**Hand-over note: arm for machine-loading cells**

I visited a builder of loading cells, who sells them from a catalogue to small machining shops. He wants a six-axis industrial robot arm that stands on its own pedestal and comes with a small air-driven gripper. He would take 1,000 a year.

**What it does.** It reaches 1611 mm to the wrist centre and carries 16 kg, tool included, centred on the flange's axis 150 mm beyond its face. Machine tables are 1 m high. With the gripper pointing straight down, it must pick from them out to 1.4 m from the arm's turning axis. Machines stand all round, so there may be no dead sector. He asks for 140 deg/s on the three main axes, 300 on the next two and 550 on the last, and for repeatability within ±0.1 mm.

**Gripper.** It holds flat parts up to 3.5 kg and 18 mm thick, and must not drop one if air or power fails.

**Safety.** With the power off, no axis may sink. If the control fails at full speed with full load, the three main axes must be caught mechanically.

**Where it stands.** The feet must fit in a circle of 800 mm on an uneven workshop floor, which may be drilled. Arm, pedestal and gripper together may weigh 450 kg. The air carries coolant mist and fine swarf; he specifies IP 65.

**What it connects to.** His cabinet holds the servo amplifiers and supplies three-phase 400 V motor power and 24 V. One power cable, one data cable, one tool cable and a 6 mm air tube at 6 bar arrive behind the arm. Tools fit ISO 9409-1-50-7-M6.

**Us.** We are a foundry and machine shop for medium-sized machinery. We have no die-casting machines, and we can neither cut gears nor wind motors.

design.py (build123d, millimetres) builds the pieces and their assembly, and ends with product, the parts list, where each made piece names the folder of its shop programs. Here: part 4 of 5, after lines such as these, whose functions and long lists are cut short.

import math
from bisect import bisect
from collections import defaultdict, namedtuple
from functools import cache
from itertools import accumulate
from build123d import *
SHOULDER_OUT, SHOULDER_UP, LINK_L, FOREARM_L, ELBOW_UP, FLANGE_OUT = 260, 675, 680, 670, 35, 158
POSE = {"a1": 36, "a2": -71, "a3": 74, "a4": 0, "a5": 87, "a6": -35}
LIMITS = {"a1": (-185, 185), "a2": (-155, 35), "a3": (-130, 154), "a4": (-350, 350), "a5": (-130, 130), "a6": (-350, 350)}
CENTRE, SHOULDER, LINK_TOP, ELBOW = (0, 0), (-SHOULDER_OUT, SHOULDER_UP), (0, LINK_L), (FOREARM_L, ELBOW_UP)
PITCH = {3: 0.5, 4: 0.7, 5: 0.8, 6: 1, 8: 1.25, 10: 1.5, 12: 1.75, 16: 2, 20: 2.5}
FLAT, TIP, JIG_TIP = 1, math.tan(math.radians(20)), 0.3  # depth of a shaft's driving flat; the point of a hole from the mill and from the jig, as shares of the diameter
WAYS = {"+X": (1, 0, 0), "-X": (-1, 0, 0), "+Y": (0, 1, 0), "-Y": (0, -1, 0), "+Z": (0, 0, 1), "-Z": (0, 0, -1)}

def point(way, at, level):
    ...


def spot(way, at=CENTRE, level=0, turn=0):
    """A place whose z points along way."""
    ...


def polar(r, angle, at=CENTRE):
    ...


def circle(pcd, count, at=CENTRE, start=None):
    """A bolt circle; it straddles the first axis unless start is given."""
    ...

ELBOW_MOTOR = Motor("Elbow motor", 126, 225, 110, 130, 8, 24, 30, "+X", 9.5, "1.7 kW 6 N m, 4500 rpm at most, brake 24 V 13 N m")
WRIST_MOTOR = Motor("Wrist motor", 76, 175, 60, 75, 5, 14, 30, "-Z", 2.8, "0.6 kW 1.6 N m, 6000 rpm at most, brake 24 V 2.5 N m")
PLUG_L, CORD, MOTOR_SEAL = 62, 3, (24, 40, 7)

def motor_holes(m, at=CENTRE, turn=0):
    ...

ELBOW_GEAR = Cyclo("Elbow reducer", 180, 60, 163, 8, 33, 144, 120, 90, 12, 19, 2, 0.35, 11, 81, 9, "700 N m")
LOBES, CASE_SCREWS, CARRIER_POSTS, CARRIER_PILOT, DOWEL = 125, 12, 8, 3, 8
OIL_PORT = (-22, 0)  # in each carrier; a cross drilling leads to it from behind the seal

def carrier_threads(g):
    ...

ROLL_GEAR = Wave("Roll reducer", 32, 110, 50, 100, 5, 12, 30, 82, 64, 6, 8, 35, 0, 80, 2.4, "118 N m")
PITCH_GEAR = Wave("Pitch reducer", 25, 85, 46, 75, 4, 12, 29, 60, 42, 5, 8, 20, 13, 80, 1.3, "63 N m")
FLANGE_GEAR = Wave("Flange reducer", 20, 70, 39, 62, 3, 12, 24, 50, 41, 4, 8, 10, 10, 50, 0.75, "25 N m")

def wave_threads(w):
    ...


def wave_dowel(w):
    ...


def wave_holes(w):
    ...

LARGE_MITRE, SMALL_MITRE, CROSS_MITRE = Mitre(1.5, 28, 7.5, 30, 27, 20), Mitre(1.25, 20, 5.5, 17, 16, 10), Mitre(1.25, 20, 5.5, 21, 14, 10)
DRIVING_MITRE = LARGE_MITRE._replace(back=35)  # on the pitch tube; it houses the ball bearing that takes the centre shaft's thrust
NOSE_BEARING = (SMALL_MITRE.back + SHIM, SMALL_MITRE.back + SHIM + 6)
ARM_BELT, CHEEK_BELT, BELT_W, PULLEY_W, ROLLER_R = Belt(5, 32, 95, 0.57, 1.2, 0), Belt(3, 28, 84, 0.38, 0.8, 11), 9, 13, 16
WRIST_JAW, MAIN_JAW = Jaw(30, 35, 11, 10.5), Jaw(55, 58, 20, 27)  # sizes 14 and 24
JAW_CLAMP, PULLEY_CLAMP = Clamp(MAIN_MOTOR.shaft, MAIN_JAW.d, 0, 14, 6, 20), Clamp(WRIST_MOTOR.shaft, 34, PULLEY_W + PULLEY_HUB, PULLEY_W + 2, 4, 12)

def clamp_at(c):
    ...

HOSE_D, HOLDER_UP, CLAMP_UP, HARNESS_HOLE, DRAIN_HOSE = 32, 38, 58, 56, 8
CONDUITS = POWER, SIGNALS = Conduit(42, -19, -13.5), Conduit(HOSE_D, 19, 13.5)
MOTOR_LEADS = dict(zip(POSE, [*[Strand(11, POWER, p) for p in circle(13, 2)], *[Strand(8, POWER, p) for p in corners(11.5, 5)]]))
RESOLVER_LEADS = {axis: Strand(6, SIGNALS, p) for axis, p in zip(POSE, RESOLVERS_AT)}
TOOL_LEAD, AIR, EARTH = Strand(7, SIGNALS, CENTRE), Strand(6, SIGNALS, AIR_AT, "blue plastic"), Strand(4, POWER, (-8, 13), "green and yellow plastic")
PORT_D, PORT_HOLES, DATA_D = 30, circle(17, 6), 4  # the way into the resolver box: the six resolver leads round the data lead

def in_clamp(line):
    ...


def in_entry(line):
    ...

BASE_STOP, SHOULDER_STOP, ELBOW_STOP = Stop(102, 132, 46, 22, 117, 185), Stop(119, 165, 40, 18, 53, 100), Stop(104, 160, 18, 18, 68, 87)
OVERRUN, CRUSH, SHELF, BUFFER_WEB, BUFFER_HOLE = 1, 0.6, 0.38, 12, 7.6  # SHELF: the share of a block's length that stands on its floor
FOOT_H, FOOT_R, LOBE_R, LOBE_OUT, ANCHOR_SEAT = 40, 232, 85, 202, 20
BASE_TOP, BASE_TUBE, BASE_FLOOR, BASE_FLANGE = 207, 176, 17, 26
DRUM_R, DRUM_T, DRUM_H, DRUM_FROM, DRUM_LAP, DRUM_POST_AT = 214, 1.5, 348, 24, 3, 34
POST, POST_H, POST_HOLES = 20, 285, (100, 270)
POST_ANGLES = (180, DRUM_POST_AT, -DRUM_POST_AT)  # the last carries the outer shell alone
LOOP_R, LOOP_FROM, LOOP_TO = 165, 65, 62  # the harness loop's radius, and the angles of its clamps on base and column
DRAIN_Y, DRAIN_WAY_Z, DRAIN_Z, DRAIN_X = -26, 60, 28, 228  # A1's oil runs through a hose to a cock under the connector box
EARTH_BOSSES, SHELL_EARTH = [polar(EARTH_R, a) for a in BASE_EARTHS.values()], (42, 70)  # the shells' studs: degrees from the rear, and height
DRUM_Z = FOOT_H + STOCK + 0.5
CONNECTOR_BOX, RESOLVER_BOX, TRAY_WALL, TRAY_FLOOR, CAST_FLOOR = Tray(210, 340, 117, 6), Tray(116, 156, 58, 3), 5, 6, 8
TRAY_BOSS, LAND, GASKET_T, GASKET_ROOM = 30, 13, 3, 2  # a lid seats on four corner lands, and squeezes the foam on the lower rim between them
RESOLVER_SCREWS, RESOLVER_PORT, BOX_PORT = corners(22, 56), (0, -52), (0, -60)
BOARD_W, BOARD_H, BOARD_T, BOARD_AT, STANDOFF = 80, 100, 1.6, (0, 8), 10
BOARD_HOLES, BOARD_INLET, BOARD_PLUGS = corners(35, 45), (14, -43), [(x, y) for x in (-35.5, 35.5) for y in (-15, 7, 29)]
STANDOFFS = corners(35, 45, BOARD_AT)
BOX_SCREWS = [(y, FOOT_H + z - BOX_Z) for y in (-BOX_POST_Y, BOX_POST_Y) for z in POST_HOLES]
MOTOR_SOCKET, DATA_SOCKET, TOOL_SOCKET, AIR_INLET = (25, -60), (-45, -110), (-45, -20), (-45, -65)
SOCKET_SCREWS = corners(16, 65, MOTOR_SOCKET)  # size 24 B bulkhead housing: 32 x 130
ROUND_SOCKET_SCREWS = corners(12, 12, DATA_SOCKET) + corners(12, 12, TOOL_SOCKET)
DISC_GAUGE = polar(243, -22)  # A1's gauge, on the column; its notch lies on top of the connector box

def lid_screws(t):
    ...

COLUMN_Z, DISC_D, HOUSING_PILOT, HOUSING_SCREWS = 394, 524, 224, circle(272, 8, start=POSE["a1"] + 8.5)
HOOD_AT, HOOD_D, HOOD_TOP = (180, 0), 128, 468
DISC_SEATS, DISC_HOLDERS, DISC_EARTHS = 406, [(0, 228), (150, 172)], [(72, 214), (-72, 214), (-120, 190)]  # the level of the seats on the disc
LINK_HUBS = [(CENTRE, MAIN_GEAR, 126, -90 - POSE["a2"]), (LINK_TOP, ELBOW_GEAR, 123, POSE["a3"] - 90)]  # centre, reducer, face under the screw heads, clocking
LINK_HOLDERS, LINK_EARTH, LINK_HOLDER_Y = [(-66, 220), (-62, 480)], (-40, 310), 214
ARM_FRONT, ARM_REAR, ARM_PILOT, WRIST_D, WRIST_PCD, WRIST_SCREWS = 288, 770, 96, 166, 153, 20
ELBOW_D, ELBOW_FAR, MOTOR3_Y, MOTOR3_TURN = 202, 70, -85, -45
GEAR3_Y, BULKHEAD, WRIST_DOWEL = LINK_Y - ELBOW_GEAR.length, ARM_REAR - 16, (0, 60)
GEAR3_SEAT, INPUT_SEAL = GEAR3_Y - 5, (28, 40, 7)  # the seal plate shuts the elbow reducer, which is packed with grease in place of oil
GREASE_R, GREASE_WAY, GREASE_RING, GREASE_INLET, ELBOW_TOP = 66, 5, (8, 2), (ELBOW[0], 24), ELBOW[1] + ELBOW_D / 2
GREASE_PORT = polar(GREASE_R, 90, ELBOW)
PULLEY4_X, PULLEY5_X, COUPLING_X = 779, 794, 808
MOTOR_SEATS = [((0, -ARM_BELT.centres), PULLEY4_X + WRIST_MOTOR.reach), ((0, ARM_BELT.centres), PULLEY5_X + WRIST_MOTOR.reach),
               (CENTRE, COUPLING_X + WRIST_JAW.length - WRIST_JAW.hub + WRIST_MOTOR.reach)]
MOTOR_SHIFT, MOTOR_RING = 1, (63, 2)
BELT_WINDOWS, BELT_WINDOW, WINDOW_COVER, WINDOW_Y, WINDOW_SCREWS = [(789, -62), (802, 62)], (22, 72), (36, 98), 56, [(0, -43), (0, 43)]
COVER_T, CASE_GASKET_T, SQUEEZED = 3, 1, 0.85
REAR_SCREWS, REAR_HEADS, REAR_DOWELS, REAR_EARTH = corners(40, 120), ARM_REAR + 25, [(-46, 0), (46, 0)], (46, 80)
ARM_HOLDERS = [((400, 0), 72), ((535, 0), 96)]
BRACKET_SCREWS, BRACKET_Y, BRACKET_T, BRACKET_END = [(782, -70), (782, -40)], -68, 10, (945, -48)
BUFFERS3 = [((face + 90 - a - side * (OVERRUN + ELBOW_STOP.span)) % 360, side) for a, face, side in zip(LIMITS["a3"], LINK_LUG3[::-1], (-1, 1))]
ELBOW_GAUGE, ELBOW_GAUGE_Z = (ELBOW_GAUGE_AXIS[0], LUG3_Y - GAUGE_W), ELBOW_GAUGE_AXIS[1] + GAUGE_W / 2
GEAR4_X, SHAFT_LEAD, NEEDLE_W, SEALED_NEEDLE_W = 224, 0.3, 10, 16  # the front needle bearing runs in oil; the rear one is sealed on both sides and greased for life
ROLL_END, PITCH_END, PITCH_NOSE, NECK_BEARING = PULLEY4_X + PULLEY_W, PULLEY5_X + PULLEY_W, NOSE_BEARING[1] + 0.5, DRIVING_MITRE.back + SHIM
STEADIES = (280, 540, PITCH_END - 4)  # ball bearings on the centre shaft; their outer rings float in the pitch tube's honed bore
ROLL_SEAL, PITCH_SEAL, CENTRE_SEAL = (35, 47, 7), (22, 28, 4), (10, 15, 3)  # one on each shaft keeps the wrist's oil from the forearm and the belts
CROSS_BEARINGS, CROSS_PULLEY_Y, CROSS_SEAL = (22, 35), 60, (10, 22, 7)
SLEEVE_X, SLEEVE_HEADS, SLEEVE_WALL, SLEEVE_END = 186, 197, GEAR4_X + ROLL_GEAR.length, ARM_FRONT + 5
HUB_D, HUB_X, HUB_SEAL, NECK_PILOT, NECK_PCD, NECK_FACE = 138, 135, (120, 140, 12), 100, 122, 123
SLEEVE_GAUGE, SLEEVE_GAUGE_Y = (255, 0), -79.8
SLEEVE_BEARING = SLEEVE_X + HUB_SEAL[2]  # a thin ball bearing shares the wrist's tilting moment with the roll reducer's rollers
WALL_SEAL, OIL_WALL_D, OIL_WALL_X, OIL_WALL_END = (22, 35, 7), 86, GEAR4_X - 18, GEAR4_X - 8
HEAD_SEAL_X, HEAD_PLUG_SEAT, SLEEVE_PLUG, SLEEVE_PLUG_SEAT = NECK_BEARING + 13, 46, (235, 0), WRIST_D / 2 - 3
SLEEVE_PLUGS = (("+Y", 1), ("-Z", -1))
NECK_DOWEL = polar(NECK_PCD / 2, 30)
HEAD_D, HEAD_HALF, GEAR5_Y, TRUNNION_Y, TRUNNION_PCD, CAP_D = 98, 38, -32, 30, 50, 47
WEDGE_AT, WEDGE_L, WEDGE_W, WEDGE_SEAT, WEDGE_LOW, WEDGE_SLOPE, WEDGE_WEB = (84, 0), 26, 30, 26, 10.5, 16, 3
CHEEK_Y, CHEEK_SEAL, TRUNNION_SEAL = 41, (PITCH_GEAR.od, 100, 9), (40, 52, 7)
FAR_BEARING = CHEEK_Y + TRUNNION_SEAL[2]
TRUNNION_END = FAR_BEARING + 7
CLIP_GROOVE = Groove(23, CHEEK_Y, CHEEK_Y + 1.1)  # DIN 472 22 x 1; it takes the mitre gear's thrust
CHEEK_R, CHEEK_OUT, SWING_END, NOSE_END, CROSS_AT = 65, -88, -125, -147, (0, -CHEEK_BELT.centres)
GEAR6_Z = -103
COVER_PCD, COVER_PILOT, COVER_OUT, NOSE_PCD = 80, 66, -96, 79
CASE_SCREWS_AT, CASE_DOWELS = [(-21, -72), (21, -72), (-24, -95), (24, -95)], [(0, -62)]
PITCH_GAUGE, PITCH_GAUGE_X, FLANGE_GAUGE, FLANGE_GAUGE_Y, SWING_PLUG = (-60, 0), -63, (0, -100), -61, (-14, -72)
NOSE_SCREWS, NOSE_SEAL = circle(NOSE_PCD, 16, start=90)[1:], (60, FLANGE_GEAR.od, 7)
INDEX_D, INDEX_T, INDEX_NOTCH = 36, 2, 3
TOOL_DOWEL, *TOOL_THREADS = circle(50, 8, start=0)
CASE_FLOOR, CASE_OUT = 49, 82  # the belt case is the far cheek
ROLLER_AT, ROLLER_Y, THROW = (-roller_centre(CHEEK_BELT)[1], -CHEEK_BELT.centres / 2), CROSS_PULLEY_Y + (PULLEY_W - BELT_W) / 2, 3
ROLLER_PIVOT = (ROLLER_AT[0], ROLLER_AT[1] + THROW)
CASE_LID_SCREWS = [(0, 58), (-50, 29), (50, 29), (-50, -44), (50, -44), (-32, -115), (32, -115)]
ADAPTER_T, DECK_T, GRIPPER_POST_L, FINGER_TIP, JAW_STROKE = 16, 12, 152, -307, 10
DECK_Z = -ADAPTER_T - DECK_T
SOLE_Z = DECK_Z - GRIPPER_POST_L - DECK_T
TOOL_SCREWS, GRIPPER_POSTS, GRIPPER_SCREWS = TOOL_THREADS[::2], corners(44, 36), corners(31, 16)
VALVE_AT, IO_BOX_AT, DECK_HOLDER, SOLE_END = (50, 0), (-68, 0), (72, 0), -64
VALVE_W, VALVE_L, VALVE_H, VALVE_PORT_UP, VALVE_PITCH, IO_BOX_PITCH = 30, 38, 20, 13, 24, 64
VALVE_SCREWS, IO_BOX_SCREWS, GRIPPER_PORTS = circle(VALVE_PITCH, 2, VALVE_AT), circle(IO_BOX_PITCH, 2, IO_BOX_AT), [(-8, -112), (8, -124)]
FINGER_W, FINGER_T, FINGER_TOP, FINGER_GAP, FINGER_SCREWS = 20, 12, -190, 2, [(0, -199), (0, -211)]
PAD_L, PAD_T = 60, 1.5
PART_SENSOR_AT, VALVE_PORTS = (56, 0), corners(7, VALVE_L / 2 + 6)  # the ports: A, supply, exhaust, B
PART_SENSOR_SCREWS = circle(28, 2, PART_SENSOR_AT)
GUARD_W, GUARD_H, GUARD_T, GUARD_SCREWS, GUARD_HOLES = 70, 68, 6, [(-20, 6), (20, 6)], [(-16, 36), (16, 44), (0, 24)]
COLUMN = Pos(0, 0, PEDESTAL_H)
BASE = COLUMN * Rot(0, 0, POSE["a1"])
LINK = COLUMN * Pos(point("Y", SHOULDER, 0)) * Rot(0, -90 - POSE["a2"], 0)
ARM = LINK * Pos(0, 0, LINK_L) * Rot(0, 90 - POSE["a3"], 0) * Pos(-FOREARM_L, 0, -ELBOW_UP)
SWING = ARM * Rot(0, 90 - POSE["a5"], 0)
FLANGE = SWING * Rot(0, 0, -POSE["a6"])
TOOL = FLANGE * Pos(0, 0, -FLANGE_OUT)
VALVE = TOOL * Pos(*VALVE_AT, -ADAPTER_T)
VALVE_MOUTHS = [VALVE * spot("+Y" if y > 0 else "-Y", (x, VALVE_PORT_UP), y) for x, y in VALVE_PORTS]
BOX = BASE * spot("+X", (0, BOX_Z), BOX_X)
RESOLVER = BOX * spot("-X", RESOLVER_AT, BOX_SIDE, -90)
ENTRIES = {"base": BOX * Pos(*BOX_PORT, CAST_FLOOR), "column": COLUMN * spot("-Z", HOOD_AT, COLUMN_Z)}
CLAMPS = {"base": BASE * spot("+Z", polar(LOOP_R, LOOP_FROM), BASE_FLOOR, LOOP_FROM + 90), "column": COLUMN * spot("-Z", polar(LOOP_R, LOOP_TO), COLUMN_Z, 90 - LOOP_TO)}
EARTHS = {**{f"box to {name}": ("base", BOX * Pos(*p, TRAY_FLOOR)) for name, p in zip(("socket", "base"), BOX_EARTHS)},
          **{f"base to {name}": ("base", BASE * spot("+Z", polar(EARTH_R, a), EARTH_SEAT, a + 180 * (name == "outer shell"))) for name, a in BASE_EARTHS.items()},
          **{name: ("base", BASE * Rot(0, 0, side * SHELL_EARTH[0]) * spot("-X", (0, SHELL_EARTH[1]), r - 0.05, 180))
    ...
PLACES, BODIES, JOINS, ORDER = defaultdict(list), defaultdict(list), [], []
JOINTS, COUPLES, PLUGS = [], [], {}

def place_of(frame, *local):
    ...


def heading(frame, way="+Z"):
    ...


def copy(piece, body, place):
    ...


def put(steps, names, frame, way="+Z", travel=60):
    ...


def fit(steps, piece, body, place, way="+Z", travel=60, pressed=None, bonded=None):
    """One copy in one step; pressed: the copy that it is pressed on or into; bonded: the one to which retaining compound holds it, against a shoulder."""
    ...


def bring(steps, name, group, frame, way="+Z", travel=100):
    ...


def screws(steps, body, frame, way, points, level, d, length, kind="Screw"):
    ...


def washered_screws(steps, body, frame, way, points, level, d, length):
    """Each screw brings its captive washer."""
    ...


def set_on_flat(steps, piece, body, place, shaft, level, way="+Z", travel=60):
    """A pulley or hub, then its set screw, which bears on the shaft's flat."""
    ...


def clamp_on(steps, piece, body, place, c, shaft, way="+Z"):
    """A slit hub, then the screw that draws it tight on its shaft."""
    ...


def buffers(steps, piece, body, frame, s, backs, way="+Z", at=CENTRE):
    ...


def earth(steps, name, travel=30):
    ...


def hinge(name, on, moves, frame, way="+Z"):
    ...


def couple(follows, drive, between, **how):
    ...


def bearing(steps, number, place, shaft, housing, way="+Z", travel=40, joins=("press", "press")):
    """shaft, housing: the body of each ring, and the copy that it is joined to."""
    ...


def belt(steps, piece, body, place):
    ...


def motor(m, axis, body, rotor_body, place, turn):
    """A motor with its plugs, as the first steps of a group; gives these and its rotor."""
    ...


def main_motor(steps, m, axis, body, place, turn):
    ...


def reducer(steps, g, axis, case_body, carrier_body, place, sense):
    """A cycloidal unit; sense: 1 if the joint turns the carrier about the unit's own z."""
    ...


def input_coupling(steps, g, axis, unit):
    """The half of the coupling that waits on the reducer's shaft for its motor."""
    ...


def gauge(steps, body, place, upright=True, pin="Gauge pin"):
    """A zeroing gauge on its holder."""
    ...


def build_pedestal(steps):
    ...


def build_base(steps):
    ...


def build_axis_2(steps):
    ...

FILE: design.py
def build_axis_3(steps):
    unit, group = ARM * spot("+Y", ELBOW, GEAR3_Y), []
    hinge("a3", "link arm", "forearm", unit, "-Z")
    arm = fit(group, "Forearm", "forearm", ARM)
    buffers(group, "Elbow buffer", "forearm", ARM, ELBOW_STOP, BUFFERS3, "+Y", ELBOW)
    gauge(group, "forearm", ARM * spot("-Z", ELBOW_GAUGE, ELBOW_GAUGE_Z, 180), False)
    fit(group, "Grease nipple", "forearm", ARM * spot("+Z", GREASE_INLET, ELBOW_TOP), travel=15)
    fit(group, "Grease port O-ring", "forearm", ARM * spot("+Y", GREASE_PORT, GEAR3_SEAT - 0.4 * GREASE_RING[1]))
    gear, sealed = [], []
    reducer(gear, ELBOW_GEAR, "a3", "forearm", "link arm", unit, 1)
    fit(gear, "Elbow reducer O-ring", "forearm", unit * Pos(0, 0, 0.4 * CORD), "-Z", 90)
    fit(gear, "Breather", "link arm", unit * Pos(*OIL_PORT, ELBOW_GEAR.length), travel=15)
    disc = fit(sealed, "Seal plate", "forearm", ARM * Pos(point("Y", ELBOW, 0)))
    fit(sealed, "Input seal", "forearm", ARM * spot("-Y", ELBOW, GEAR3_Y), "-Z", pressed=disc)
    bring(gear, "seal plate", sealed, unit, "-Z")
    input_coupling(gear, ELBOW_GEAR, "a3", unit)
    bring(group, "a3 reducer", gear, unit, travel=170)
    screws(group, "forearm", unit, "+Z", circle(ELBOW_GEAR.pcd, CASE_SCREWS), ELBOW_GEAR.grip, 8, 50)
    bring(steps, "forearm", group, ARM, "-Y")
    washered_screws(steps, "link arm", unit, "+Z", carrier_threads(ELBOW_GEAR).points, LINK_HUBS[1][2] - GEAR3_Y, 12, 40)
    main_motor(steps, ELBOW_MOTOR, "a3", "forearm", ARM * spot("-Y", ELBOW, MOTOR3_Y), MOTOR3_TURN)
    screws(steps, "forearm", ARM, "-Y", motor_holes(ELBOW_MOTOR, ELBOW, MOTOR3_TURN), MOTOR3_Y - 12, 8, 25)


def cross_shaft(steps, body, place, housing):
    group = []
    shaft = fit(group, "Cross shaft", body, place)
    for y, way in zip(CROSS_BEARINGS, ("-Z", "+Z")):
        bearing(group, "6900", place * Pos(0, 0, y), (body, shaft), housing, way, 45, ("press", "glue"))
    fit(group, "Small shim", body, place * Pos(0, 0, CROSS_MITRE.back), "-Z", 15)
    bring(steps, body, group, place, travel=50)
    hinge(body, housing[0], body, place)
    return shaft


def wave_unit(steps, w, bodies, place, way="+Z", turn=0, travel=60):
    """bodies: those of its case, its output and its wave generator."""
    case, output, generator = bodies
    parts = [copy(f"{w.name} circular spline", case, place), copy(f"{w.name} rollers", case, place),
             copy(f"{w.name} flexspline", output, place * Rot(0, 0, turn)), copy(f"{w.name} wave generator", generator, place)]
    put(steps, parts, place, way, travel)
    fit(steps, "Dowel 6x16", output, place * Rot(0, 0, turn) * Pos(*wave_dowel(w)[0], w.length - 9), travel=20, pressed=parts[2])
    return parts

def build_neck(steps):
    along = ARM * spot("+X")
    hinge("a4", "forearm", "neck", along, "-Z")
    neck = fit(steps, "Neck", "neck", ARM)
    group = []
    hub = fit(group, "Roll hub", "neck", ARM)
    fit(group, "Dowel 6x16", "neck", ARM * spot("-X", NECK_DOWEL, HUB_X + 9), travel=20, pressed=hub)
    bring(steps, "roll hub", group, along)
    screws(steps, "neck", ARM, "-X", circle(NECK_PCD, 12), NECK_FACE, 5, 20)
    for way, side in (("+Z", 1), ("-Z", -1)):
        for piece in ("Wrist buffer", "Short shoulder screw"):
            fit(steps, piece, "neck", ARM * spot(way, WEDGE_AT, side * WEDGE_SEAT))
        fit(steps, "Screw plug", "neck", ARM * spot(way, CENTRE, side * HEAD_PLUG_SEAT), travel=15)
    fit(steps, "Oil room seal", "neck", along * Pos(0, 0, HEAD_SEAL_X), "-Z", 110, neck)
    bearing(steps, "6004", along * Pos(0, 0, NECK_BEARING), ("pitch tube", "Pitch tube-1"), ("neck", neck), "-Z", 100)
    group, steadied = [], []
    tube = fit(group, "Pitch tube", "pitch tube", along)
    shaft = fit(steadied, "Centre shaft", "centre shaft", along)
    for x in STEADIES:
        bearing(steadied, "6700", along * Pos(0, 0, x), ("centre shaft", shaft), ("pitch tube", None), "+Z", PITCH_END + 20 - x, ("glue", None))
    bring(group, "centre shaft", steadied, along, travel=820)
    fit(group, "Centre shaft seal", "pitch tube", along * Pos(0, 0, PITCH_NOSE + 1), "-Z", 25, tube)
    bring(steps, "inner shafts", group, along, travel=260)
    fit(steps, "Large shim", "pitch tube", along * Pos(0, 0, DRIVING_MITRE.back), "-Z", 90)
    gear = fit(steps, "Driving mitre gear", "pitch tube", along, "-Z", 90, bonded=tube)
    bearing(steps, "6900", along * Pos(0, 0, NOSE_BEARING[0]), ("centre shaft", shaft), ("pitch tube", gear), "-Z", 80, ("glue", "glue"))
    fit(steps, "Small shim", "centre shaft", along * Pos(0, 0, SMALL_MITRE.back), "-Z", 80)
    fit(steps, "Small mitre gear", "centre shaft", along, "-Z", 80, bonded=shaft)
    hinge("pitch tube", "neck", "pitch tube", along)
    hinge("centre shaft", "neck", "centre shaft", along)
    fit(steps, "Sealing cap", "neck", ARM * spot("-X", CENTRE, -34), travel=25, pressed=neck)
    group, across = [], ARM * spot("+Y")
    trunnion = fit(group, "Trunnion", "neck", ARM)
    shaft = cross_shaft(group, "first cross shaft", across, ("neck", trunnion))
    fit(group, "Cross mitre gear", "first cross shaft", across, "-Z", 15, bonded=shaft)
    fit(group, "Circlip", "neck", across * Pos(0, 0, CLIP_GROOVE.start), travel=35)
    fit(group, "Cross shaft seal", "neck", ARM * spot("+Y", CENTRE, TRUNNION_END - CROSS_SEAL[2]), travel=35, pressed=trunnion)
    bring(steps, "trunnion", group, across, travel=40)
    screws(steps, "neck", ARM, "+Y", circle(TRUNNION_PCD, 4), TRUNNION_Y + 5, 4, 12)
    group, unit = [], along * Pos(0, 0, GEAR4_X)
    wall = fit(group, "Oil wall", "neck", ARM, bonded=hub)
    fit(group, "Oil room seal", "neck", ARM * spot("-X", CENTRE, OIL_WALL_END), "-Z", 15, wall)
    bring(steps, "oil wall", group, along, travel=620)
    *_, generator = wave_unit(steps, ROLL_GEAR, ("neck", "forearm", "roll tube"), unit, travel=620)
    screws(steps, "neck", unit, "+Z", wave_holes(ROLL_GEAR), ROLL_GEAR.grip, 5, 40)
    group = []
    sleeve = fit(group, "Wrist sleeve", "forearm", ARM)
    bearing(group, "K12008", along * Pos(0, 0, SLEEVE_BEARING), ("neck", hub), ("forearm", sleeve), "-Z", 30, ("glue", "press"))
    fit(group, "Hub seal", "forearm", ARM * spot("-X", CENTRE, SLEEVE_BEARING), travel=20, pressed=sleeve)
    fit(group, "Roll tube seal", "forearm", along * Pos(0, 0, SLEEVE_END - ROLL_SEAL[2]), travel=20, pressed=sleeve)
    fit(group, "Dowel 6x16", "forearm", ARM * spot("+X", WRIST_DOWEL, ARM_FRONT - 9), travel=20, pressed=sleeve)
    for way, side in SLEEVE_PLUGS:
        fit(group, "Screw plug", "forearm", ARM * spot(way, SLEEVE_PLUG, side * SLEEVE_PLUG_SEAT), travel=15)
    bring(steps, "sleeve", group, along, travel=650)
    screws(steps, "forearm", ARM, "+X", wave_threads(ROLL_GEAR).points, SLEEVE_END - 7, 6, 20)
    group = []
    tube = fit(group, "Roll tube", "roll tube", along, bonded=generator)
    fit(group, "Pitch tube seal", "roll tube", along * Pos(0, 0, GEAR4_X + NEEDLE_W), "-Z", 20, tube)
    fit(group, "Needle bearing 22", "roll tube", along * Pos(0, 0, GEAR4_X), "-Z", 15, tube)
    fit(group, "Needle bearing 20", "roll tube", along * Pos(0, 0, ROLL_END - SEALED_NEEDLE_W), "+Z", 20, tube)
    bring(steps, "outer shaft", group, along, travel=620)
    hinge("roll tube", "forearm", "roll tube", along)
    gauge(steps, "forearm", ARM * spot("-Y", SLEEVE_GAUGE, SLEEVE_GAUGE_Y, 90))


def build_swing(steps):
    hinge("a5", "neck", "swing", ARM, "-Y")
    hinge("a6", "swing", "flange", SWING, "-Z")
    group, unit = [], ARM * spot("-Y", CENTRE, GEAR5_Y)
    *_, generator = wave_unit(group, PITCH_GEAR, ("neck", "swing", "pitch generator"), unit)
    fit(group, "Large shim", "pitch generator", ARM * spot("-Y", CENTRE, -LARGE_MITRE.back), "-Z", 20)
    fit(group, "Large mitre gear", "pitch generator", ARM * spot("-Y"), "-Z", 20, bonded=generator)
    hinge("pitch generator", "neck", "pitch generator", unit)
    bring(steps, "pitch reducer", group, unit, travel=40)
    screws(steps, "neck", unit, "+Z", wave_holes(PITCH_GEAR), PITCH_GEAR.grip, 4, 35)
    group, across = [], SWING * spot("+Y", CROSS_AT)
    housing = fit(group, "Swing housing", "swing", SWING)
    fit(group, "Cheek seal", "swing", SWING * spot("+Y", CENTRE, -CHEEK_Y - CHEEK_SEAL[2] - 1), travel=100, pressed=housing)
    gear = copy("Cross mitre gear", "second cross shaft", across)
    group.append({"put": [gear], "path": [[-12 * v for v in heading(across)], [70 * v for v in heading(SWING, "-Z")]]})
    JOINS.append([gear, cross_shaft(group, "second cross shaft", across, ("swing", housing)), "glue"])
    drive, unit = [], SWING * spot("-Z", CENTRE, GEAR6_Z)
    *_, generator = wave_unit(drive, FLANGE_GEAR, ("swing", "flange", "flange generator"), unit, turn=POSE["a6"])
    apex = SWING * spot("-Z", CENTRE, CROSS_AT[1])
    fit(drive, "Small shim", "flange generator", apex * Pos(0, 0, SMALL_MITRE.back), "-Z", 15)
    indexed = []
    pinion = fit(indexed, "Small mitre gear", "flange generator", apex, bonded=generator)
    fit(indexed, "Index ring", "flange generator", apex * spot("+Z", CENTRE, SMALL_MITRE.back - INDEX_T, 90 - FLANGE_GEAR.ratio * POSE["a6"]), travel=10, bonded=pinion)
    bring(drive, "indexed gear", indexed, apex, "-Z", 15)
    hinge("flange generator", "swing", "flange generator", unit)
    bring(group, "flange reducer", drive, unit, travel=40)
    screws(group, "swing", unit, "+Z", wave_holes(FLANGE_GEAR), FLANGE_GEAR.grip, 3, 30)
    fit(group, "Nose ring", "swing", SWING, "-Z", 25)
    screws(group, "swing", SWING, "-Z", NOSE_SCREWS, NOSE_END + 12, 3, 16)
    fit(group, "Nose seal", "swing", SWING * spot("-Z", CENTRE, NOSE_END + NOSE_SEAL[2]), travel=15, pressed="Nose ring-1")
    fit(group, "Tool flange", "flange", FLANGE, "-Z", 20)
    screws(group, "flange", FLANGE, "-Z", wave_threads(FLANGE_GEAR).points, 6 - FLANGE_OUT, 4, 16)
    fit(group, "Dowel 6x16", "swing", SWING * spot("+Y", CASE_DOWELS[0], CHEEK_Y - 9), travel=20, pressed=housing)
    fit(group, "Screw plug", "swing", SWING * spot("-Y", SWING_PLUG, -76), travel=30)
    bring(steps, "swing", group, SWING, "-Y", 160)
    fit(steps, "Cheek cover", "swing", ARM, "-Y", 20)
    screws(steps, "swing", ARM, "-Y", circle(COVER_PCD, 12), COVER_OUT + 4, 4, 12)
    screws(steps, "swing", ARM, "-Y", wave_threads(PITCH_GEAR).points, COVER_OUT + 9, 5, 16)
    fit(steps, "Cheek cap", "swing", ARM, "-Y", 10, "Cheek cover-1")
    group = []
    case = fit(group, "Belt case", "swing", SWING)
    bearing(group, "61807", SWING * spot("+Y", CENTRE, FAR_BEARING), ("neck", "Trunnion-1"), ("swing", case), "-Z")
    fit(group, "Trunnion seal", "swing", SWING * spot("+Y", CENTRE, CHEEK_Y), "-Z", 20, case)
    bring(steps, "belt case", group, SWING, "+Y", 40)
    screws(steps, "swing", SWING, "+Y", CASE_SCREWS_AT, CASE_FLOOR, 5, 16)
    fit(steps, "Cross shaft seal", "swing", across * Pos(0, 0, CASE_FLOOR + 2 - CROSS_SEAL[2]), travel=45, pressed=case)
    for body, shaft in (("first cross shaft", ARM * spot("+Y")), ("second cross shaft", across)):
        set_on_flat(steps, "Cheek pulley", body, shaft * Pos(0, 0, CROSS_PULLEY_Y), 10, PULLEY_W / 2, travel=30)
    belt(steps, "Cheek belt", "swing", SWING * spot("+Y", CENTRE, CROSS_PULLEY_Y, 90))
    group, roller = [], SWING * spot("+Y", ROLLER_AT, ROLLER_Y)
    eccentric = fit(group, "Eccentric", "swing", SWING * Pos(point("Y", ROLLER_AT, 0)))
    bearing(group, "6002", roller, ("swing", eccentric), ("tension roller", None), travel=15)
    hinge("tension roller", "swing", "tension roller", roller)
    bring(steps, "tensioner", group, roller, travel=40)
    screws(steps, "swing", SWING, "+Y", [ROLLER_PIVOT], ROLLER_Y + BELT_W, 5, 30)
    fit(steps, "Belt gasket", "swing", SWING * spot("-Y", CENTRE, CASE_OUT + CASE_GASKET_T), "-Z", 20)
    fit(steps, "Belt cover", "swing", SWING * spot("-Y", CENTRE, CASE_OUT + SQUEEZED + COVER_T), "-Z", 20)
    screws(steps, "swing", SWING, "+Y", CASE_LID_SCREWS, CASE_OUT + SQUEEZED + COVER_T, 4, 12)
    gauge(steps, "swing", SWING * spot("-X", PITCH_GAUGE, PITCH_GAUGE_X, 90))
    gauge(steps, "swing", SWING * spot("-Y", FLANGE_GAUGE, FLANGE_GAUGE_Y), pin="Long gauge pin")


def build_wrist_drives(steps):
    along = ARM * spot("+X")
    bearing(steps, "61807", along * Pos(0, 0, ARM_REAR - 7), ("roll tube", "Roll tube-1"), ("forearm", None), travel=70)
    for tube, d, x, turn in (("Roll", 35, PULLEY4_X, -90), ("Pitch", 20, PULLEY5_X, 90)):
        set_on_flat(steps, f"{tube} pulley", f"{tube.lower()} tube", along * Pos(0, 0, x), d, PULLEY_W / 2)
        belt(steps, "Arm belt", "forearm", ARM * spot("+X", CENTRE, x, turn))
    coupling = along * Pos(0, 0, COUPLING_X)
    set_on_flat(steps, "Shaft coupling hub", "centre shaft", coupling, 10, WRIST_JAW.hub / 2)
    fit(steps, "Coupling spider", "centre shaft", coupling)
    for p in REAR_DOWELS:
        fit(steps, "Dowel 6x16", "forearm", ARM * spot("+X", p, ARM_REAR - 9), travel=20, pressed="Forearm-1")
    fit(steps, "Motor flange", "forearm", ARM, "+X", 80)
    screws(steps, "forearm", ARM, "+X", REAR_SCREWS, REAR_HEADS, 8, 40)
    earth(steps, "forearm")
    for axis, (at, x) in zip(("a4", "a5", "a6"), MOTOR_SEATS):
        place, body = ARM * spot("+X", at, x), "centre shaft" if at == CENTRE else f"{axis} rotor"
        group, rotor = motor(WRIST_MOTOR, axis, "forearm", body, place, 90)
        fit(steps, "Wrist motor O-ring", "forearm", place * Pos(0, 0, -0.4 * MOTOR_RING[1]), travel=200)
        if at == CENTRE:
            set_on_flat(group, "Motor coupling hub", body, coupling * spot("-Z", CENTRE, WRIST_JAW.length), WRIST_MOTOR.shaft, WRIST_JAW.hub / 2, travel=30)
        else:
            clamp_on(group, "Motor pulley", body, place * Pos(0, 0, -WRIST_MOTOR.reach), PULLEY_CLAMP, rotor, "-Z")
            hinge(body, "forearm", body, place)
        bring(steps, f"{axis} motor", group, place)
        screws(steps, "forearm", ARM, "+X", motor_holes(WRIST_MOTOR, at), x + 9, 5, 20, "Button screw")
    for at in BELT_WINDOWS:
        window = ARM * spot("+Y", at, WINDOW_Y)
        for piece, up in (("Window gasket", 0), ("Window cover", SQUEEZED)):  # from behind, past the link arm's lug
            steps.append({"put": [copy(piece, "forearm", window * Pos(0, 0, up))], "path": [[10 * v for v in heading(window)], [100 * v for v in heading(ARM, "+X")]]})
        screws(steps, "forearm", window, "+Z", WINDOW_SCREWS, SQUEEZED + COVER_T, 4, 12)
    # Motor 5 also turns once with A4, and motor 6 once with A4 and with A5; the controller adds these turns, which the couples leave out
    couple("roll tube", "a4", ["Roll reducer wave generator-1", "Roll reducer circular spline-1"], ratio=-ROLL_GEAR.ratio - 1, unit=True)
    couple("a4 rotor", "roll tube", ["Motor pulley-1", "Roll pulley-1"], belt="Arm belt-1")
    couple("pitch generator", "a5", ["Pitch reducer wave generator-1", "Pitch reducer flexspline-1"], ratio=-PITCH_GEAR.ratio, unit=True)
    couple("pitch tube", "pitch generator", ["Driving mitre gear-1", "Large mitre gear-1"], ratio=-1)
    couple("a5 rotor", "pitch tube", ["Motor pulley-2", "Pitch pulley-1"], belt="Arm belt-2")
    couple("flange generator", "a6", ["Flange reducer wave generator-1", "Flange reducer flexspline-1"], ratio=-FLANGE_GEAR.ratio, unit=True)
    couple("second cross shaft", "flange generator", ["Cross mitre gear-2", "Small mitre gear-2"], ratio=-1)
    couple("first cross shaft", "second cross shaft", ["Cheek pulley-1", "Cheek pulley-2"], belt="Cheek belt-1")
    couple("tension roller", "second cross shaft", ["Bearing 6002 outer ring-1", "Cheek pulley-2"], belt="Cheek belt-1", crossed=True)  # it runs on the belt's back
    couple("centre shaft", "first cross shaft", ["Small mitre gear-1", "Cross mitre gear-1"], ratio=-1)


def build_drum(steps):
    for piece, turn, out in (("Inner drum shell", DRUM_FROM, "+Y"), ("Outer drum shell", 180 - DRUM_LAP, "-Y")):
        group, stud = [], EARTHS[piece][1]
        fit(group, piece, "base", BASE * spot("+Z", CENTRE, DRUM_Z, turn))
        screws(group, "base", stud, "-Z", [CENTRE], -DRUM_T - 0.05, 5, 10, "Earth screw")
        fit(group, "Earth lug", "base", stud, travel=15)
        fit(group, "Nut M5", "base", stud * Pos(0, 0, 1), travel=15)
        bring(steps, piece.lower(), group, BASE, out, 300)
    for angle in POST_ANGLES:
        screws(steps, "base", BASE * Rot(0, 0, angle), "+X", [(0, FOOT_H + z) for z in POST_HOLES], DRUM_R + DRUM_T * (1 + (angle != DRUM_POST_AT)), 6, 16, "Button screw")
    fit(steps, "Connector box", "base", BOX, travel=100)
    screws(steps, "base", BOX, "+Z", BOX_SCREWS, TRAY_FLOOR, 6, 20)
    fit(steps, "Cable entry", "base", ENTRIES["base"], travel=130, pressed="Connector box-1")
    for name in ("socket", "base"):
        earth(steps, f"box to {name}", 130)
    gauge(steps, "column", COLUMN * spot("+Z", DISC_GAUGE, DISC_SEATS, 68))
    fit(steps, "Resolver box", "base", RESOLVER)
    screws(steps, "base", RESOLVER, "+Z", RESOLVER_SCREWS, TRAY_FLOOR, 5, 16)
    fit(steps, "Box grommet", "base", RESOLVER * Pos(*RESOLVER_PORT, TRAY_FLOOR), travel=70, pressed="Resolver box-1")
    put(steps, [copy("Standoff", "base", RESOLVER * Pos(*p, TRAY_FLOOR)) for p in STANDOFFS], RESOLVER)
    board = RESOLVER * Pos(*BOARD_AT, TRAY_FLOOR + STANDOFF)
    fit(steps, "Resolver board", "base", board)
    screws(steps, "base", board, "+Z", BOARD_HOLES, BOARD_T, 3, 6)
    for gasket, lid, frame, tray, length in (("Resolver gasket", "Resolver lid", RESOLVER, RESOLVER_BOX, 12), ("Connector gasket", "Connector plate", BOX, CONNECTOR_BOX, 16)):
        fit(steps, gasket, "base", frame * Pos(0, 0, tray.deep - GASKET_ROOM))
        fit(steps, lid, "base", frame * Pos(0, 0, tray.deep))
        screws(steps, "base", frame, "+Z", lid_screws(tray), tray.deep + tray.lid, 5, length)
    face = BOX * Pos(0, 0, CONNECTOR_BOX.deep + CONNECTOR_BOX.lid)
    for piece, at in (("Motor socket", MOTOR_SOCKET), ("Round socket", DATA_SOCKET), ("Round socket", TOOL_SOCKET), ("Air union", AIR_INLET)):
        fit(steps, piece, "base", face * Pos(*at), travel=30)
    screws(steps, "base", face, "+Z", SOCKET_SCREWS, 5, 4, 10)
    screws(steps, "base", face, "+Z", ROUND_SOCKET_SCREWS, 3, 3, 8)


HOLDERS = {"side foot": ("column", COLUMN * spot("+Z", DISC_HOLDERS[0], DISC_SEATS, 90)), "rear foot": ("column", COLUMN * spot("+Z", DISC_HOLDERS[1], DISC_SEATS, 90)),
           "low link": ("link arm", LINK * spot("+Y", LINK_HOLDERS[0], LINK_HOLDER_Y, -90)), "high link": ("link arm", LINK * spot("+Y", LINK_HOLDERS[1], LINK_HOLDER_Y, -90)),
           "wrist": ("forearm", ARM * spot("+Z", *ARM_HOLDERS[0], 180)), "elbow": ("forearm", ARM * spot("+Z", *ARM_HOLDERS[1], -25)),
           "bracket": ("forearm", ARM * spot("-Y", BRACKET_END, BRACKET_Y - BRACKET_T, 150))}
HOSE_BAND = ARM * Pos(608, -22, 144) * Rot(0, 78, 0)


def build_hose_holders(steps):
    fit(steps, "Hose bracket", "forearm", ARM * spot("-Y", CENTRE, BRACKET_Y))
    screws(steps, "forearm", ARM, "-Y", BRACKET_SCREWS, BRACKET_Y - BRACKET_T, 6, 20)
    for body, place in HOLDERS.values():
        fit(steps, "Hose holder", body, place, travel=15)
    fit(steps, "Hose band", "forearm", HOSE_BAND, travel=15)


def build_gripper(steps):
    fit(steps, "Dowel 6x16", "flange", TOOL * spot("-Z", TOOL_DOWEL, 8), travel=20, pressed="Tool flange-1")
    fit(steps, "Gripper adapter", "flange", TOOL, "-Z", 20)
    group = []
    fit(group, "Top deck", "flange", TOOL * Pos(0, 0, DECK_Z))
    put(group, [copy("Gripper post", "flange", TOOL * spot("-Z", p, DECK_Z)) for p in GRIPPER_POSTS], TOOL, "-Z")
    screws(group, "flange", TOOL, "+Z", GRIPPER_POSTS, -ADAPTER_T, 6, 20)
    valve = fit(group, "Valve", "flange", VALVE)
    screws(group, "flange", TOOL, "+Z", VALVE_SCREWS, VALVE_H - 8 - ADAPTER_T, 4, 20)
    fit(group, "Check valve", "flange", VALVE_MOUTHS[1], travel=15, pressed=valve)
    fit(group, "Sensor box", "flange", TOOL * spot("-Z", IO_BOX_AT, DECK_Z))
    screws(group, "flange", TOOL, "-Z", IO_BOX_SCREWS, DECK_Z - 22, 4, 30)
    fit(group, "Hose holder", "flange", TOOL * spot("-Z", DECK_HOLDER, DECK_Z), travel=15)
    bring(steps, "gripper frame", group, TOOL, "-Z")
    screws(steps, "flange", TOOL, "-Z", TOOL_SCREWS, DECK_Z + 6.5, 6, 30)
    jaws = {"far jaw": TOOL, "near jaw": TOOL * Rot(0, 0, 180)}
    put(steps, [copy("Gripper body", "flange", TOOL), *[copy("Gripper jaw", body, frame) for body, frame in jaws.items()]], TOOL, "-Z", 170)
    screws(steps, "flange", TOOL, "-Z", GRIPPER_SCREWS, DECK_Z - 8, 5, 16)
    group = []
    fit(group, "Sole plate", "flange", TOOL * Pos(0, 0, SOLE_Z))
    fit(group, "Part sensor", "flange", TOOL * Pos(*PART_SENSOR_AT, SOLE_Z + DECK_T))
    screws(group, "flange", TOOL, "+Z", PART_SENSOR_SCREWS, SOLE_Z + DECK_T + 22, 4, 30)
    bring(steps, "sole plate", group, TOOL, "-Z", 80)
    screws(steps, "flange", TOOL, "-Z", GRIPPER_POSTS, SOLE_Z, 6, 20)
    guard = TOOL * spot("-X", (0, SOLE_Z), SOLE_END, 180)
    fit(steps, "Guard plate", "flange", guard)
    screws(steps, "flange", guard, "+Z", GUARD_SCREWS, GUARD_T, 5, 16)
    for body, frame in jaws.items():
        group = []
        finger = fit(group, "Finger", body, frame)
        fit(group, "Finger pad", body, frame * spot("-Y", (0, FINGER_TIP + PAD_L / 2), FINGER_GAP), travel=10, bonded=finger)
        bring(steps, finger + " with its pad", group, frame, "-Z", 130)
        screws(steps, body, frame, "+Y", FINGER_SCREWS, 24, 5, 20)
        JOINTS.append({"name": body, "type": "slide", "on": "flange", "moves": body, "at": place_of(frame, 0, 14, -167), "axis": heading(frame, "+Y"), "range": [0, JAW_STROKE]})


def build_robot():
    for stage in (build_pedestal, build_base, build_axis_2, build_axis_3):
        stage(ORDER)
    wrist = []
    build_neck(wrist)
    bring(ORDER, "neck", wrist, ARM, "-X", 570)
    screws(ORDER, "forearm", ARM, "-X", circle(WRIST_PCD, WRIST_SCREWS), SLEEVE_HEADS, 6, 100)
    for stage in (build_swing, build_wrist_drives, build_drum, build_hose_holders, build_gripper):
        stage(ORDER)


# ---------------------------------------------------------------- cables
FRAMES = {"base": BASE, "column": COLUMN, "link arm": LINK, "forearm": ARM, "flange": TOOL}


def via(body, at, way, frame=None):
    frame = frame or FRAMES[body]
    return [body, place_of(frame, *at), heading(frame, way)]


def held(name):
    """Through both mouths of a hose holder."""
    body, place = HOLDERS[name]
    return [via(body, (x, 0, HOLDER_UP), "+X", place) for x in (-17, 17)]


def plugged(axis, k):
    return via("column" if axis in ("a1", "a2") else "forearm", (0, 0, PLUG_L), "-Z", PLUGS[axis][k])


def on_board(at):
    return via("base", (at[0] + BOARD_AT[0], at[1] + BOARD_AT[1], TRAY_FLOOR + STANDOFF + BOARD_T), "-Z", RESOLVER)


def on_lug(name, sense=-1):
    body, place = EARTHS[name]
    return via(body, (0, 18, 3), (0, sense, 0.3 * sense), place)


def on_plate(at, depth):
    return via("base", (*at, CONNECTOR_BOX.deep + CONNECTOR_BOX.lid - depth), "-Z", BOX)


def entered(line, body):
    return [via(body, (*in_entry(line), z), "+Z", ENTRIES[body] * Rot(0, 180, 0)) for z in (-3, 9)]


# The hoses' end fittings, which grip the leads, and the cable ties are not drawn
def cable(d, *through, finish="black rubber"):
    return {"d": d, "finish": finish, "through": list(through)}


def round_base(at, angle, z, onward, rise=0, r=LOOP_R, body="base"):
    return via(body, (*at, 0), "+Z", FRAMES[body] * Rot(0, 0, angle) * Location(Plane((r, 0, z), WAYS["-X"], (0, onward, rise))))


def travelling_loop(line):
    """From clamp to clamp, between loop guard and drum: along the base's trough, up in a bight that props the upper strand, and back under the column."""
    def clamped(body):
        return [via(body, (*at, x), "+Z", CLAMPS[body] * spot("+X", (0, CLAMP_UP))) for x in (-17, 17)]

    at, low, high = in_clamp(line), BASE_FLOOR + CLAMP_UP, COLUMN_Z - CLAMP_UP
    bend = LOOP_FROM + 8 + (LIMITS["a1"][1] + OVERRUN + CRUSH * BASE_STOP.span - POSE["a1"]) / 2  # it travels half as far as the column; both strands outlast a crushed buffer
    half = (high - low) / 2
    reach = 1.15 * half
    bight = [round_base(at, bend + math.degrees(reach * s / LOOP_R), low + half * (1 - c), reach * c, half * s) for c, s in (polar(1, a) for a in range(0, 181, 30))]
    lower, upper = ([start + (bend - start) * k / 3 for k in (1, 2)] for start in (LOOP_FROM, LOOP_TO - POSE["a1"]))
    return [*clamped("base"), *[round_base(at, a, low, 1) for a in lower], *bight, *[round_base(at, a, high, -1) for a in upper[::-1]], *clamped("column")]


def into_hood(line):
    """From the column's clamp up through its cable entry, and out of the hood toward motor 1."""
    a, b = at = in_entry(line)
    return [round_base(at, 22, COLUMN_Z - CLAMP_UP, -1, r=HOOD_AT[0] - 12, body="column"), *entered(line, "column"), via("column", (140, -b, 440 - 0.8 * a), "-X")]


def through_drum(line):
    return [*entered(line, "base"), round_base(in_entry(line), 18, 148, 1, -0.35), *travelling_loop(line), *into_hood(line)]


def lead(axis, k, *way):
    """A motor's power lead (0) from the socket, or its resolver lead (1) from the resolver box, unbroken as far as its plug."""
    line, hole = (MOTOR_LEADS, RESOLVER_LEADS)[k][axis], dict(zip(POSE, PORT_HOLES))[axis]
    start = through_port(hole, "-Z")[::-1] if k else [on_plate((MOTOR_SOCKET[0] - line.at[0], MOTOR_SOCKET[1] + line.at[1]), 14)]
    return cable(line.d, *start, *through_drum(line), *way, plugged(axis, k))


def through_port(hole, way="+Z"):
    return [via("base", (*hole, z), way, RESOLVER * Pos(*RESOLVER_PORT)) for z in (-12, 22)]


def base_wiring():
    """The two conduits, the data lead, and the stripped end of each resolver lead."""
    ends = zip(PORT_HOLES, [BOARD_PLUGS[k] for k in (4, 5, 2, 1, 0, 3)])
    return [*[cable(conduit.d, *travelling_loop(conduit)) for conduit in CONDUITS],
            cable(DATA_D, on_plate(DATA_SOCKET, 10), *through_port(CENTRE), via("base", (22, -54, 46), "+X", RESOLVER),
                  via("base", (32, -32, 44), "-X", RESOLVER), on_board(BOARD_INLET)),
            *[cable(3, through_port(hole)[1], via("base", (x / 2, (y + BOARD_AT[1] + RESOLVER_PORT[1]) / 2, 46), (x, y + 66, 0), RESOLVER), on_board((x, y))) for hole, (x, y) in ends]]


def drain_hose():
    return [cable(DRAIN_HOSE, via("base", (*OIL_PORT, BASE_TOP - 18), "-Z"), *[via("base", (x, DRAIN_Y, DRAIN_WAY_Z), "+X") for x in (60, 94)],
                  *[via("base", (x, DRAIN_Y, DRAIN_Z), "+X") for x in (166, DRAIN_X - 16)])]


def column_leads():
    out = []
    for k in (0, 1):
        out.append(lead("a1", k, via("column", (100 + 14 * k, -22, 490), "+Z"), via("column", (130 + 14 * k, -24, 545), (1, -0.1, 0.7)),
                        via("column", (166 + 12 * k, -58, 574 + 22 * k), (0, -1, 0.5))))
        out.append(lead("a2", k, via("column", (92 + 14 * k, -40, 490), (0, -0.5, 1)), via("column", (84 + 12 * k, -80, 552 - 4 * k), (-0.2, -1, 0.2)),
                        via("column", (50 + 10 * k, -150, 510 - 14 * k), (-0.8, -0.5, -0.4)), via("column", (-8, -175, 530 - 12 * k), (-0.4, -0.4, 1)),
                        via("column", (-70, -240 - 20 * k, 586), (-1, -0.7, 0.1))))
    return out


def arm_leads():
    """The side hose carries the leads of motors 3 to 6 and the earth wires of link arm and forearm: in one bight past A2, up the link arm, and in another past A3."""
    hose = [*held("side foot"), via("column", (-10, 385, 350), (-0.3, 0.3, -1)), via("column", (-110, 380, 240), (-1, -0.25, 0)), via("column", (-256, 335, 329), (-0.7, -0.3, 1)),
            via("column", (-345, 278, 534), (-0.3, -0.2, 1)), *held("low link"), *held("high link"), via("link arm", (-120, 300, 640), (-0.35, 0, 1)),
            via("forearm", (480, 215, 120), (-0.2, -1, 0.3)), via("forearm", (472, 95, 134), (0.1, -1, 0)), *held("elbow"),
            *[via("forearm", (0, 0, z), "+Z", HOSE_BAND) for z in (-6, 6)], via("forearm", (660, -22, 155), (1, 0.1, 0.2)), via("forearm", (735, -14, 160), "+X")]

    def through_hose(k):
        return [via("column", (92 + 12 * k, 36, 490), "+Z"), via("column", (84 + 12 * k, 84, 550), (-0.3, 1, 0)), via("column", (30 + 8 * k, 150, 500), (-0.6, 0.4, -1)), *hose]

    def to_shell(name, side):
        angle = side * SHELL_EARTH[0]
        return [on_lug(f"base to {name} shell", 1), round_base(CENTRE, angle, 70, 0, 1, 184), round_base(CENTRE, angle, 90, 0, 1, 184),
                via("base", (196, 0, 104), "+X", BASE * Rot(0, 0, angle)), on_lug(f"{name.capitalize()} drum shell")]

    out = [cable(HOSE_D, *hose)]
    for k in (0, 1):
        way, fan = through_hose(k), via("forearm", (792 + 10 * k, -76 - 10 * k, 105), (0.2, -0.3, -1))
        out += [lead("a3", k, *way, via("forearm", (815 - 10 * k, -116, 100), (0.3, -1, -0.7)), via("forearm", (835, -215 - 25 * k, 5), (0, -1, -0.4))),
                lead("a5", k, *way, via("forearm", (795 + 10 * k, -72, 125 + 8 * k), (0.7, -0.2, -0.6))),
                lead("a4", k, *way, fan, via("forearm", (812 + 14 * k, -94, -55), (0.2, 0, -1))),
                lead("a6", k, *way, fan, via("forearm", (824 + 16 * k, -76, 20 + 26 * k), (0.7, 0.2, -1)))]
    earths = [[on_plate((MOTOR_SOCKET[0], MOTOR_SOCKET[1] - 40), 14), via("base", (-22, -96, 40), "-Z", BOX), on_lug("box to socket")],
              [on_lug("box to base", 1), via("base", (44, -76, 30), (0, 1, 0.7), BOX), via("base", (28, -58, 42), "-X", BOX), *entered(EARTH, "base"),
               round_base(in_entry(EARTH), 18, 148, 1, -0.35), round_base(CENTRE, 28, 90, 0, -1, 180), round_base(CENTRE, 26, 46, -0.4, -1, 168), on_lug("base to box")],
              [on_lug("base to column", 1), round_base(CENTRE, 52, 48, 0, 1, 180), *travelling_loop(EARTH), *into_hood(EARTH), *through_hose(2)[:2],
               via("column", (118, 180, 460), (0.1, 0.6, -1)), on_lug("column to base")],
              [on_lug("column to link arm", 1), via("column", (-34, 190, 426), (0.2, -1, 0.5)), via("column", (-16, 174, 440), "+X"), *hose[:8], on_lug("link arm")],
              [on_lug("column to forearm", 1), via("column", (-24, 168, 436), "+X"), *hose, via("forearm", (812, 50, 150), (1, 0.1, -0.2)),
               via("forearm", (836, 50, 124), (-0.1, -0.1, -1)), on_lug("forearm")],
              to_shell("inner", 1), to_shell("outer", -1),
              [on_lug("base to pedestal", 1), *[via("base", (x, y, 45.5), "+X") for x, y in ((184, 26), (232, 20))], on_lug("pedestal")]]
    spares = [(850, 905, -290), (868, 898, -215)]  # spare leads, which hang under the wrist motors and lead nowhere
    return [*out, *[cable(EARTH.d, *way, finish=EARTH.finish) for way in earths],
            *[cable(4, via("forearm", (a, -20, -132), "-Z"), via("forearm", ((a + b) / 2, -20, z), "+X"), via("forearm", (b, -20, -132), "+Z")) for a, b, z in spares]]

def tool_lines():
    """Air and signals for the gripper: through the rear hose, whose slack hangs beside the drum, over the elbow, and through the front hose."""
    rear = [*held("rear foot"), via("column", (100, 330, 440), (-0.45, 1, -0.2)), via("column", (60, 430, 330), (0, 0.3, -1)), via("column", (165, 420, 215), (1, -0.35, 0)),
            via("column", (262, 350, 330), (0, -0.35, 1)), via("column", (178, 250, 645), (-0.4, -0.42, 1)), via("link arm", (378, 70, 205), (-0.1, -0.6, 1)),
            via("forearm", (1060, -62, -135), (-0.75, -0.7, 1)), *held("bracket")]
    # 1100 long between its holders, so that A5 can swing from limit to limit with bends of three diameters; its bight lies behind the wrist
    front = [via("forearm", (496, 32, 96), (-1, -0.7, 0.2)), *held("wrist"), via("forearm", (316, 22, 102), (-0.9, 0.65, -0.25)), via("forearm", (317, 364, -3), (0.1, 1, -0.6)),
             via("forearm", (311, 426, -122), (-0.15, 0, -1)), via("forearm", (216, 320, -243), (-0.6, -1, 0)),
             *[via("flange", (DECK_HOLDER[0] + x, DECK_HOLDER[1], DECK_Z - HOLDER_UP), "-X") for x in (17, -17)]]

    def to_gripper(line, k):
        return [*through_drum(line), via("column", (102 + 6 * k, 44 + 7 * k, 484), (0, 0.3, 1)), via("column", (134 + 8 * k, 84, 528), (0.8, 1, 0)),
                via("column", (165 + 8 * k, 122, 482), (0, 0.4, -1)), *rear, via("forearm", (856 + 8 * k, -108, 45), (-0.4, 0.2, 1)),
                via("forearm", (810 + 8 * k, -20, 165), (-0.4, 1, 0)), via("forearm", (750, 36 + 8 * k, 142), "-X"), via("forearm", (660, 36 + 8 * k, 142), (-1, 0, -0.1)),
                via("forearm", (560, 42 + 8 * k, 92), (-1, 0, -0.3)), *front]

    def work_tube(mouth, x, port):
        return cable(AIR.d, via("flange", (0, 0, 0), "+Z", mouth), via("flange", (x - 4, -62, -30), (-0.1, -0.25, -1)),
                     via("flange", (port[0] + 26, -84, port[1] + 16), (-0.8, 0, -1)), via("flange", (port[0], -52, port[1]), "+Y"), finish=AIR.finish)

    return [
        cable(HOSE_D, *rear), cable(HOSE_D, *front),
        cable(AIR.d, on_plate(AIR_INLET, 20), *to_gripper(AIR, 1), via("flange", (31, 30, -66), "+Y"), via("flange", (42, 70, -34), (0.4, 0, 1)),
              via("flange", (0, 0, 8), "-Z", VALVE_MOUTHS[1]), finish=AIR.finish),
        *[work_tube(VALVE_MOUTHS[k], VALVE_AT[0] + VALVE_PORTS[k][0], port) for k, port in zip((3, 0), GRIPPER_PORTS)],
        cable(TOOL_LEAD.d, on_plate(TOOL_SOCKET, 10), *to_gripper(TOOL_LEAD, 0), via("flange", (30, -30, -74), (-0.1, -1, -0.3)), via("flange", (0, -62, -92), "-X"),
              via("flange", (-62, -48, -88), (-0.6, 1, 0.3)), via("flange", (IO_BOX_AT[0], -22, DECK_Z - 28), "+Z")),
        cable(5, via("flange", (IO_BOX_AT[0], 0, DECK_Z - 28), "-Z"), via("flange", (-98, -20, -82), "-Y"), via("flange", (-20, -74, -78), "+X"),
              via("flange", (76, -48, -56), (0.8, 0.7, 0.7)), via("flange", (91, -16, -24), (0, 0.7, 1)),
              via("flange", (VALVE_W / 2, 0, VALVE_H / 2), "-X", VALVE), finish="dark red plastic"),
        *[cable(4, via("flange", (IO_BOX_AT[0], 14 + 10 * k, DECK_Z - 28), "-Z"), via("flange", (-58, 52, -90 - 8 * k), (0.8, 1, -0.3)), via("flange", (20, 64, -96 - 8 * k), "+X"),
                via("flange", (112 + 16 * k, 10, -120), (0, -0.6, -1)), via("flange", end, "-X"))
          for k, end in enumerate(((23, -10, -138), (23, 6, -138), (PART_SENSOR_AT[0] + 10, 0, -164)))]]


# ---------------------------------------------------------------- list of pieces
ORANGE, BLACK, GREY = "#d4561c paint", "black paint", "#b9bab3 paint"
A356, AL6061, AL5052, S235, C45 = "aluminium A356", "aluminium 6061-T6", "aluminium 5052-H32", "mild steel S235", "steel C45"
MADE = [
    (S235, GREY, "Pedestal ring", "Pedestal shell", "Pedestal top"), ("stainless steel 304", "stainless steel", "Wear plate"), ("ductile iron", ORANGE, "Base"),
    (AL6061, "aluminium", "Side plate", "Drum post", "Seal plate", "Oil wall", "Top deck", "Sole plate", "Guard plate", "Gripper post", "Finger", "Gripper adapter"),
    ("steel DC01", BLACK, "Inner drum shell", "Outer drum shell"), (S235, BLACK, "Hose bracket"), (A356, BLACK, "Connector box"), (AL5052, BLACK, "Connector plate"),
    (A356, "dark grey paint", "Resolver box"), (AL5052, "dark grey paint", "Resolver lid"), ("FR4", "green plastic", "Resolver board"),
    (A356, ORANGE, "Gear housing", "Column", "Motor plate", "Link arm", "Forearm", "Motor flange", "Wrist sleeve", "Neck", "Swing housing", "Belt case"),
    (AL5052, "aluminium", "Rear loop guard", "Front loop guard"), (AL5052, ORANGE, "Belt cover", "Window cover"), (AL6061, ORANGE, "Roll hub", "Cheek cover", "Cheek cap", "Nose ring"),
    (C45, "bright steel", "Roll tube", "Pitch tube", "Centre shaft", "Cross shaft", "Eccentric"), (C45, "blackened steel", "Tool flange"),
    (S235, "zinc steel", "Gauge plate", "Gauge block", "Box post"), (C45, "zinc steel", "Trunnion", "Gauge cartridge", "Notch pin"),
    ("bolt steel 23MnB4", "zinc steel", "Gauge pin", "Long gauge pin"),
    (S235, "bright steel", "Index ring"), ("structural steel S355", "zinc steel", "Dog ring"), ("ductile iron", BLACK, "Trailing stop"),
    ("rubber NBR", "black rubber", "Base buffer", "Buffer", "Elbow buffer", "Wrist buffer"),  # 90 Shore A
    ("foam", "black rubber", "Connector gasket", "Resolver gasket"),  # closed-cell EPDM
    ("rubber NBR", "black rubber", "Belt gasket", "Window gasket", "Finger pad")]


def thread(male, d, start, end, pitch=None):
    return {"male": male, "d": d, "pitch": pitch or PITCH[d], "from": list(start), "to": list(end)}


def threads_of(holes):
    return [thread(False, holes.d, (*p, holes.top), (*p, holes.top - holes.depth), holes.pitch) for p in holes.points]


def set_thread(d, level, outside, shaft):
    return [thread(False, d, (outside, 0, level), (shaft / 2 - FLAT, 0, level))]


def clamp_thread(c):
    x, z = clamp_at(c)
    return [thread(False, c.screw, (x, -0.5, z), (x, -c.d / 3, z))]


def bought(name, finish, grams, material="steel", **more):
    return {"bought": name, "finish": finish, "material": material, "grams": round(grams, 1), **more}
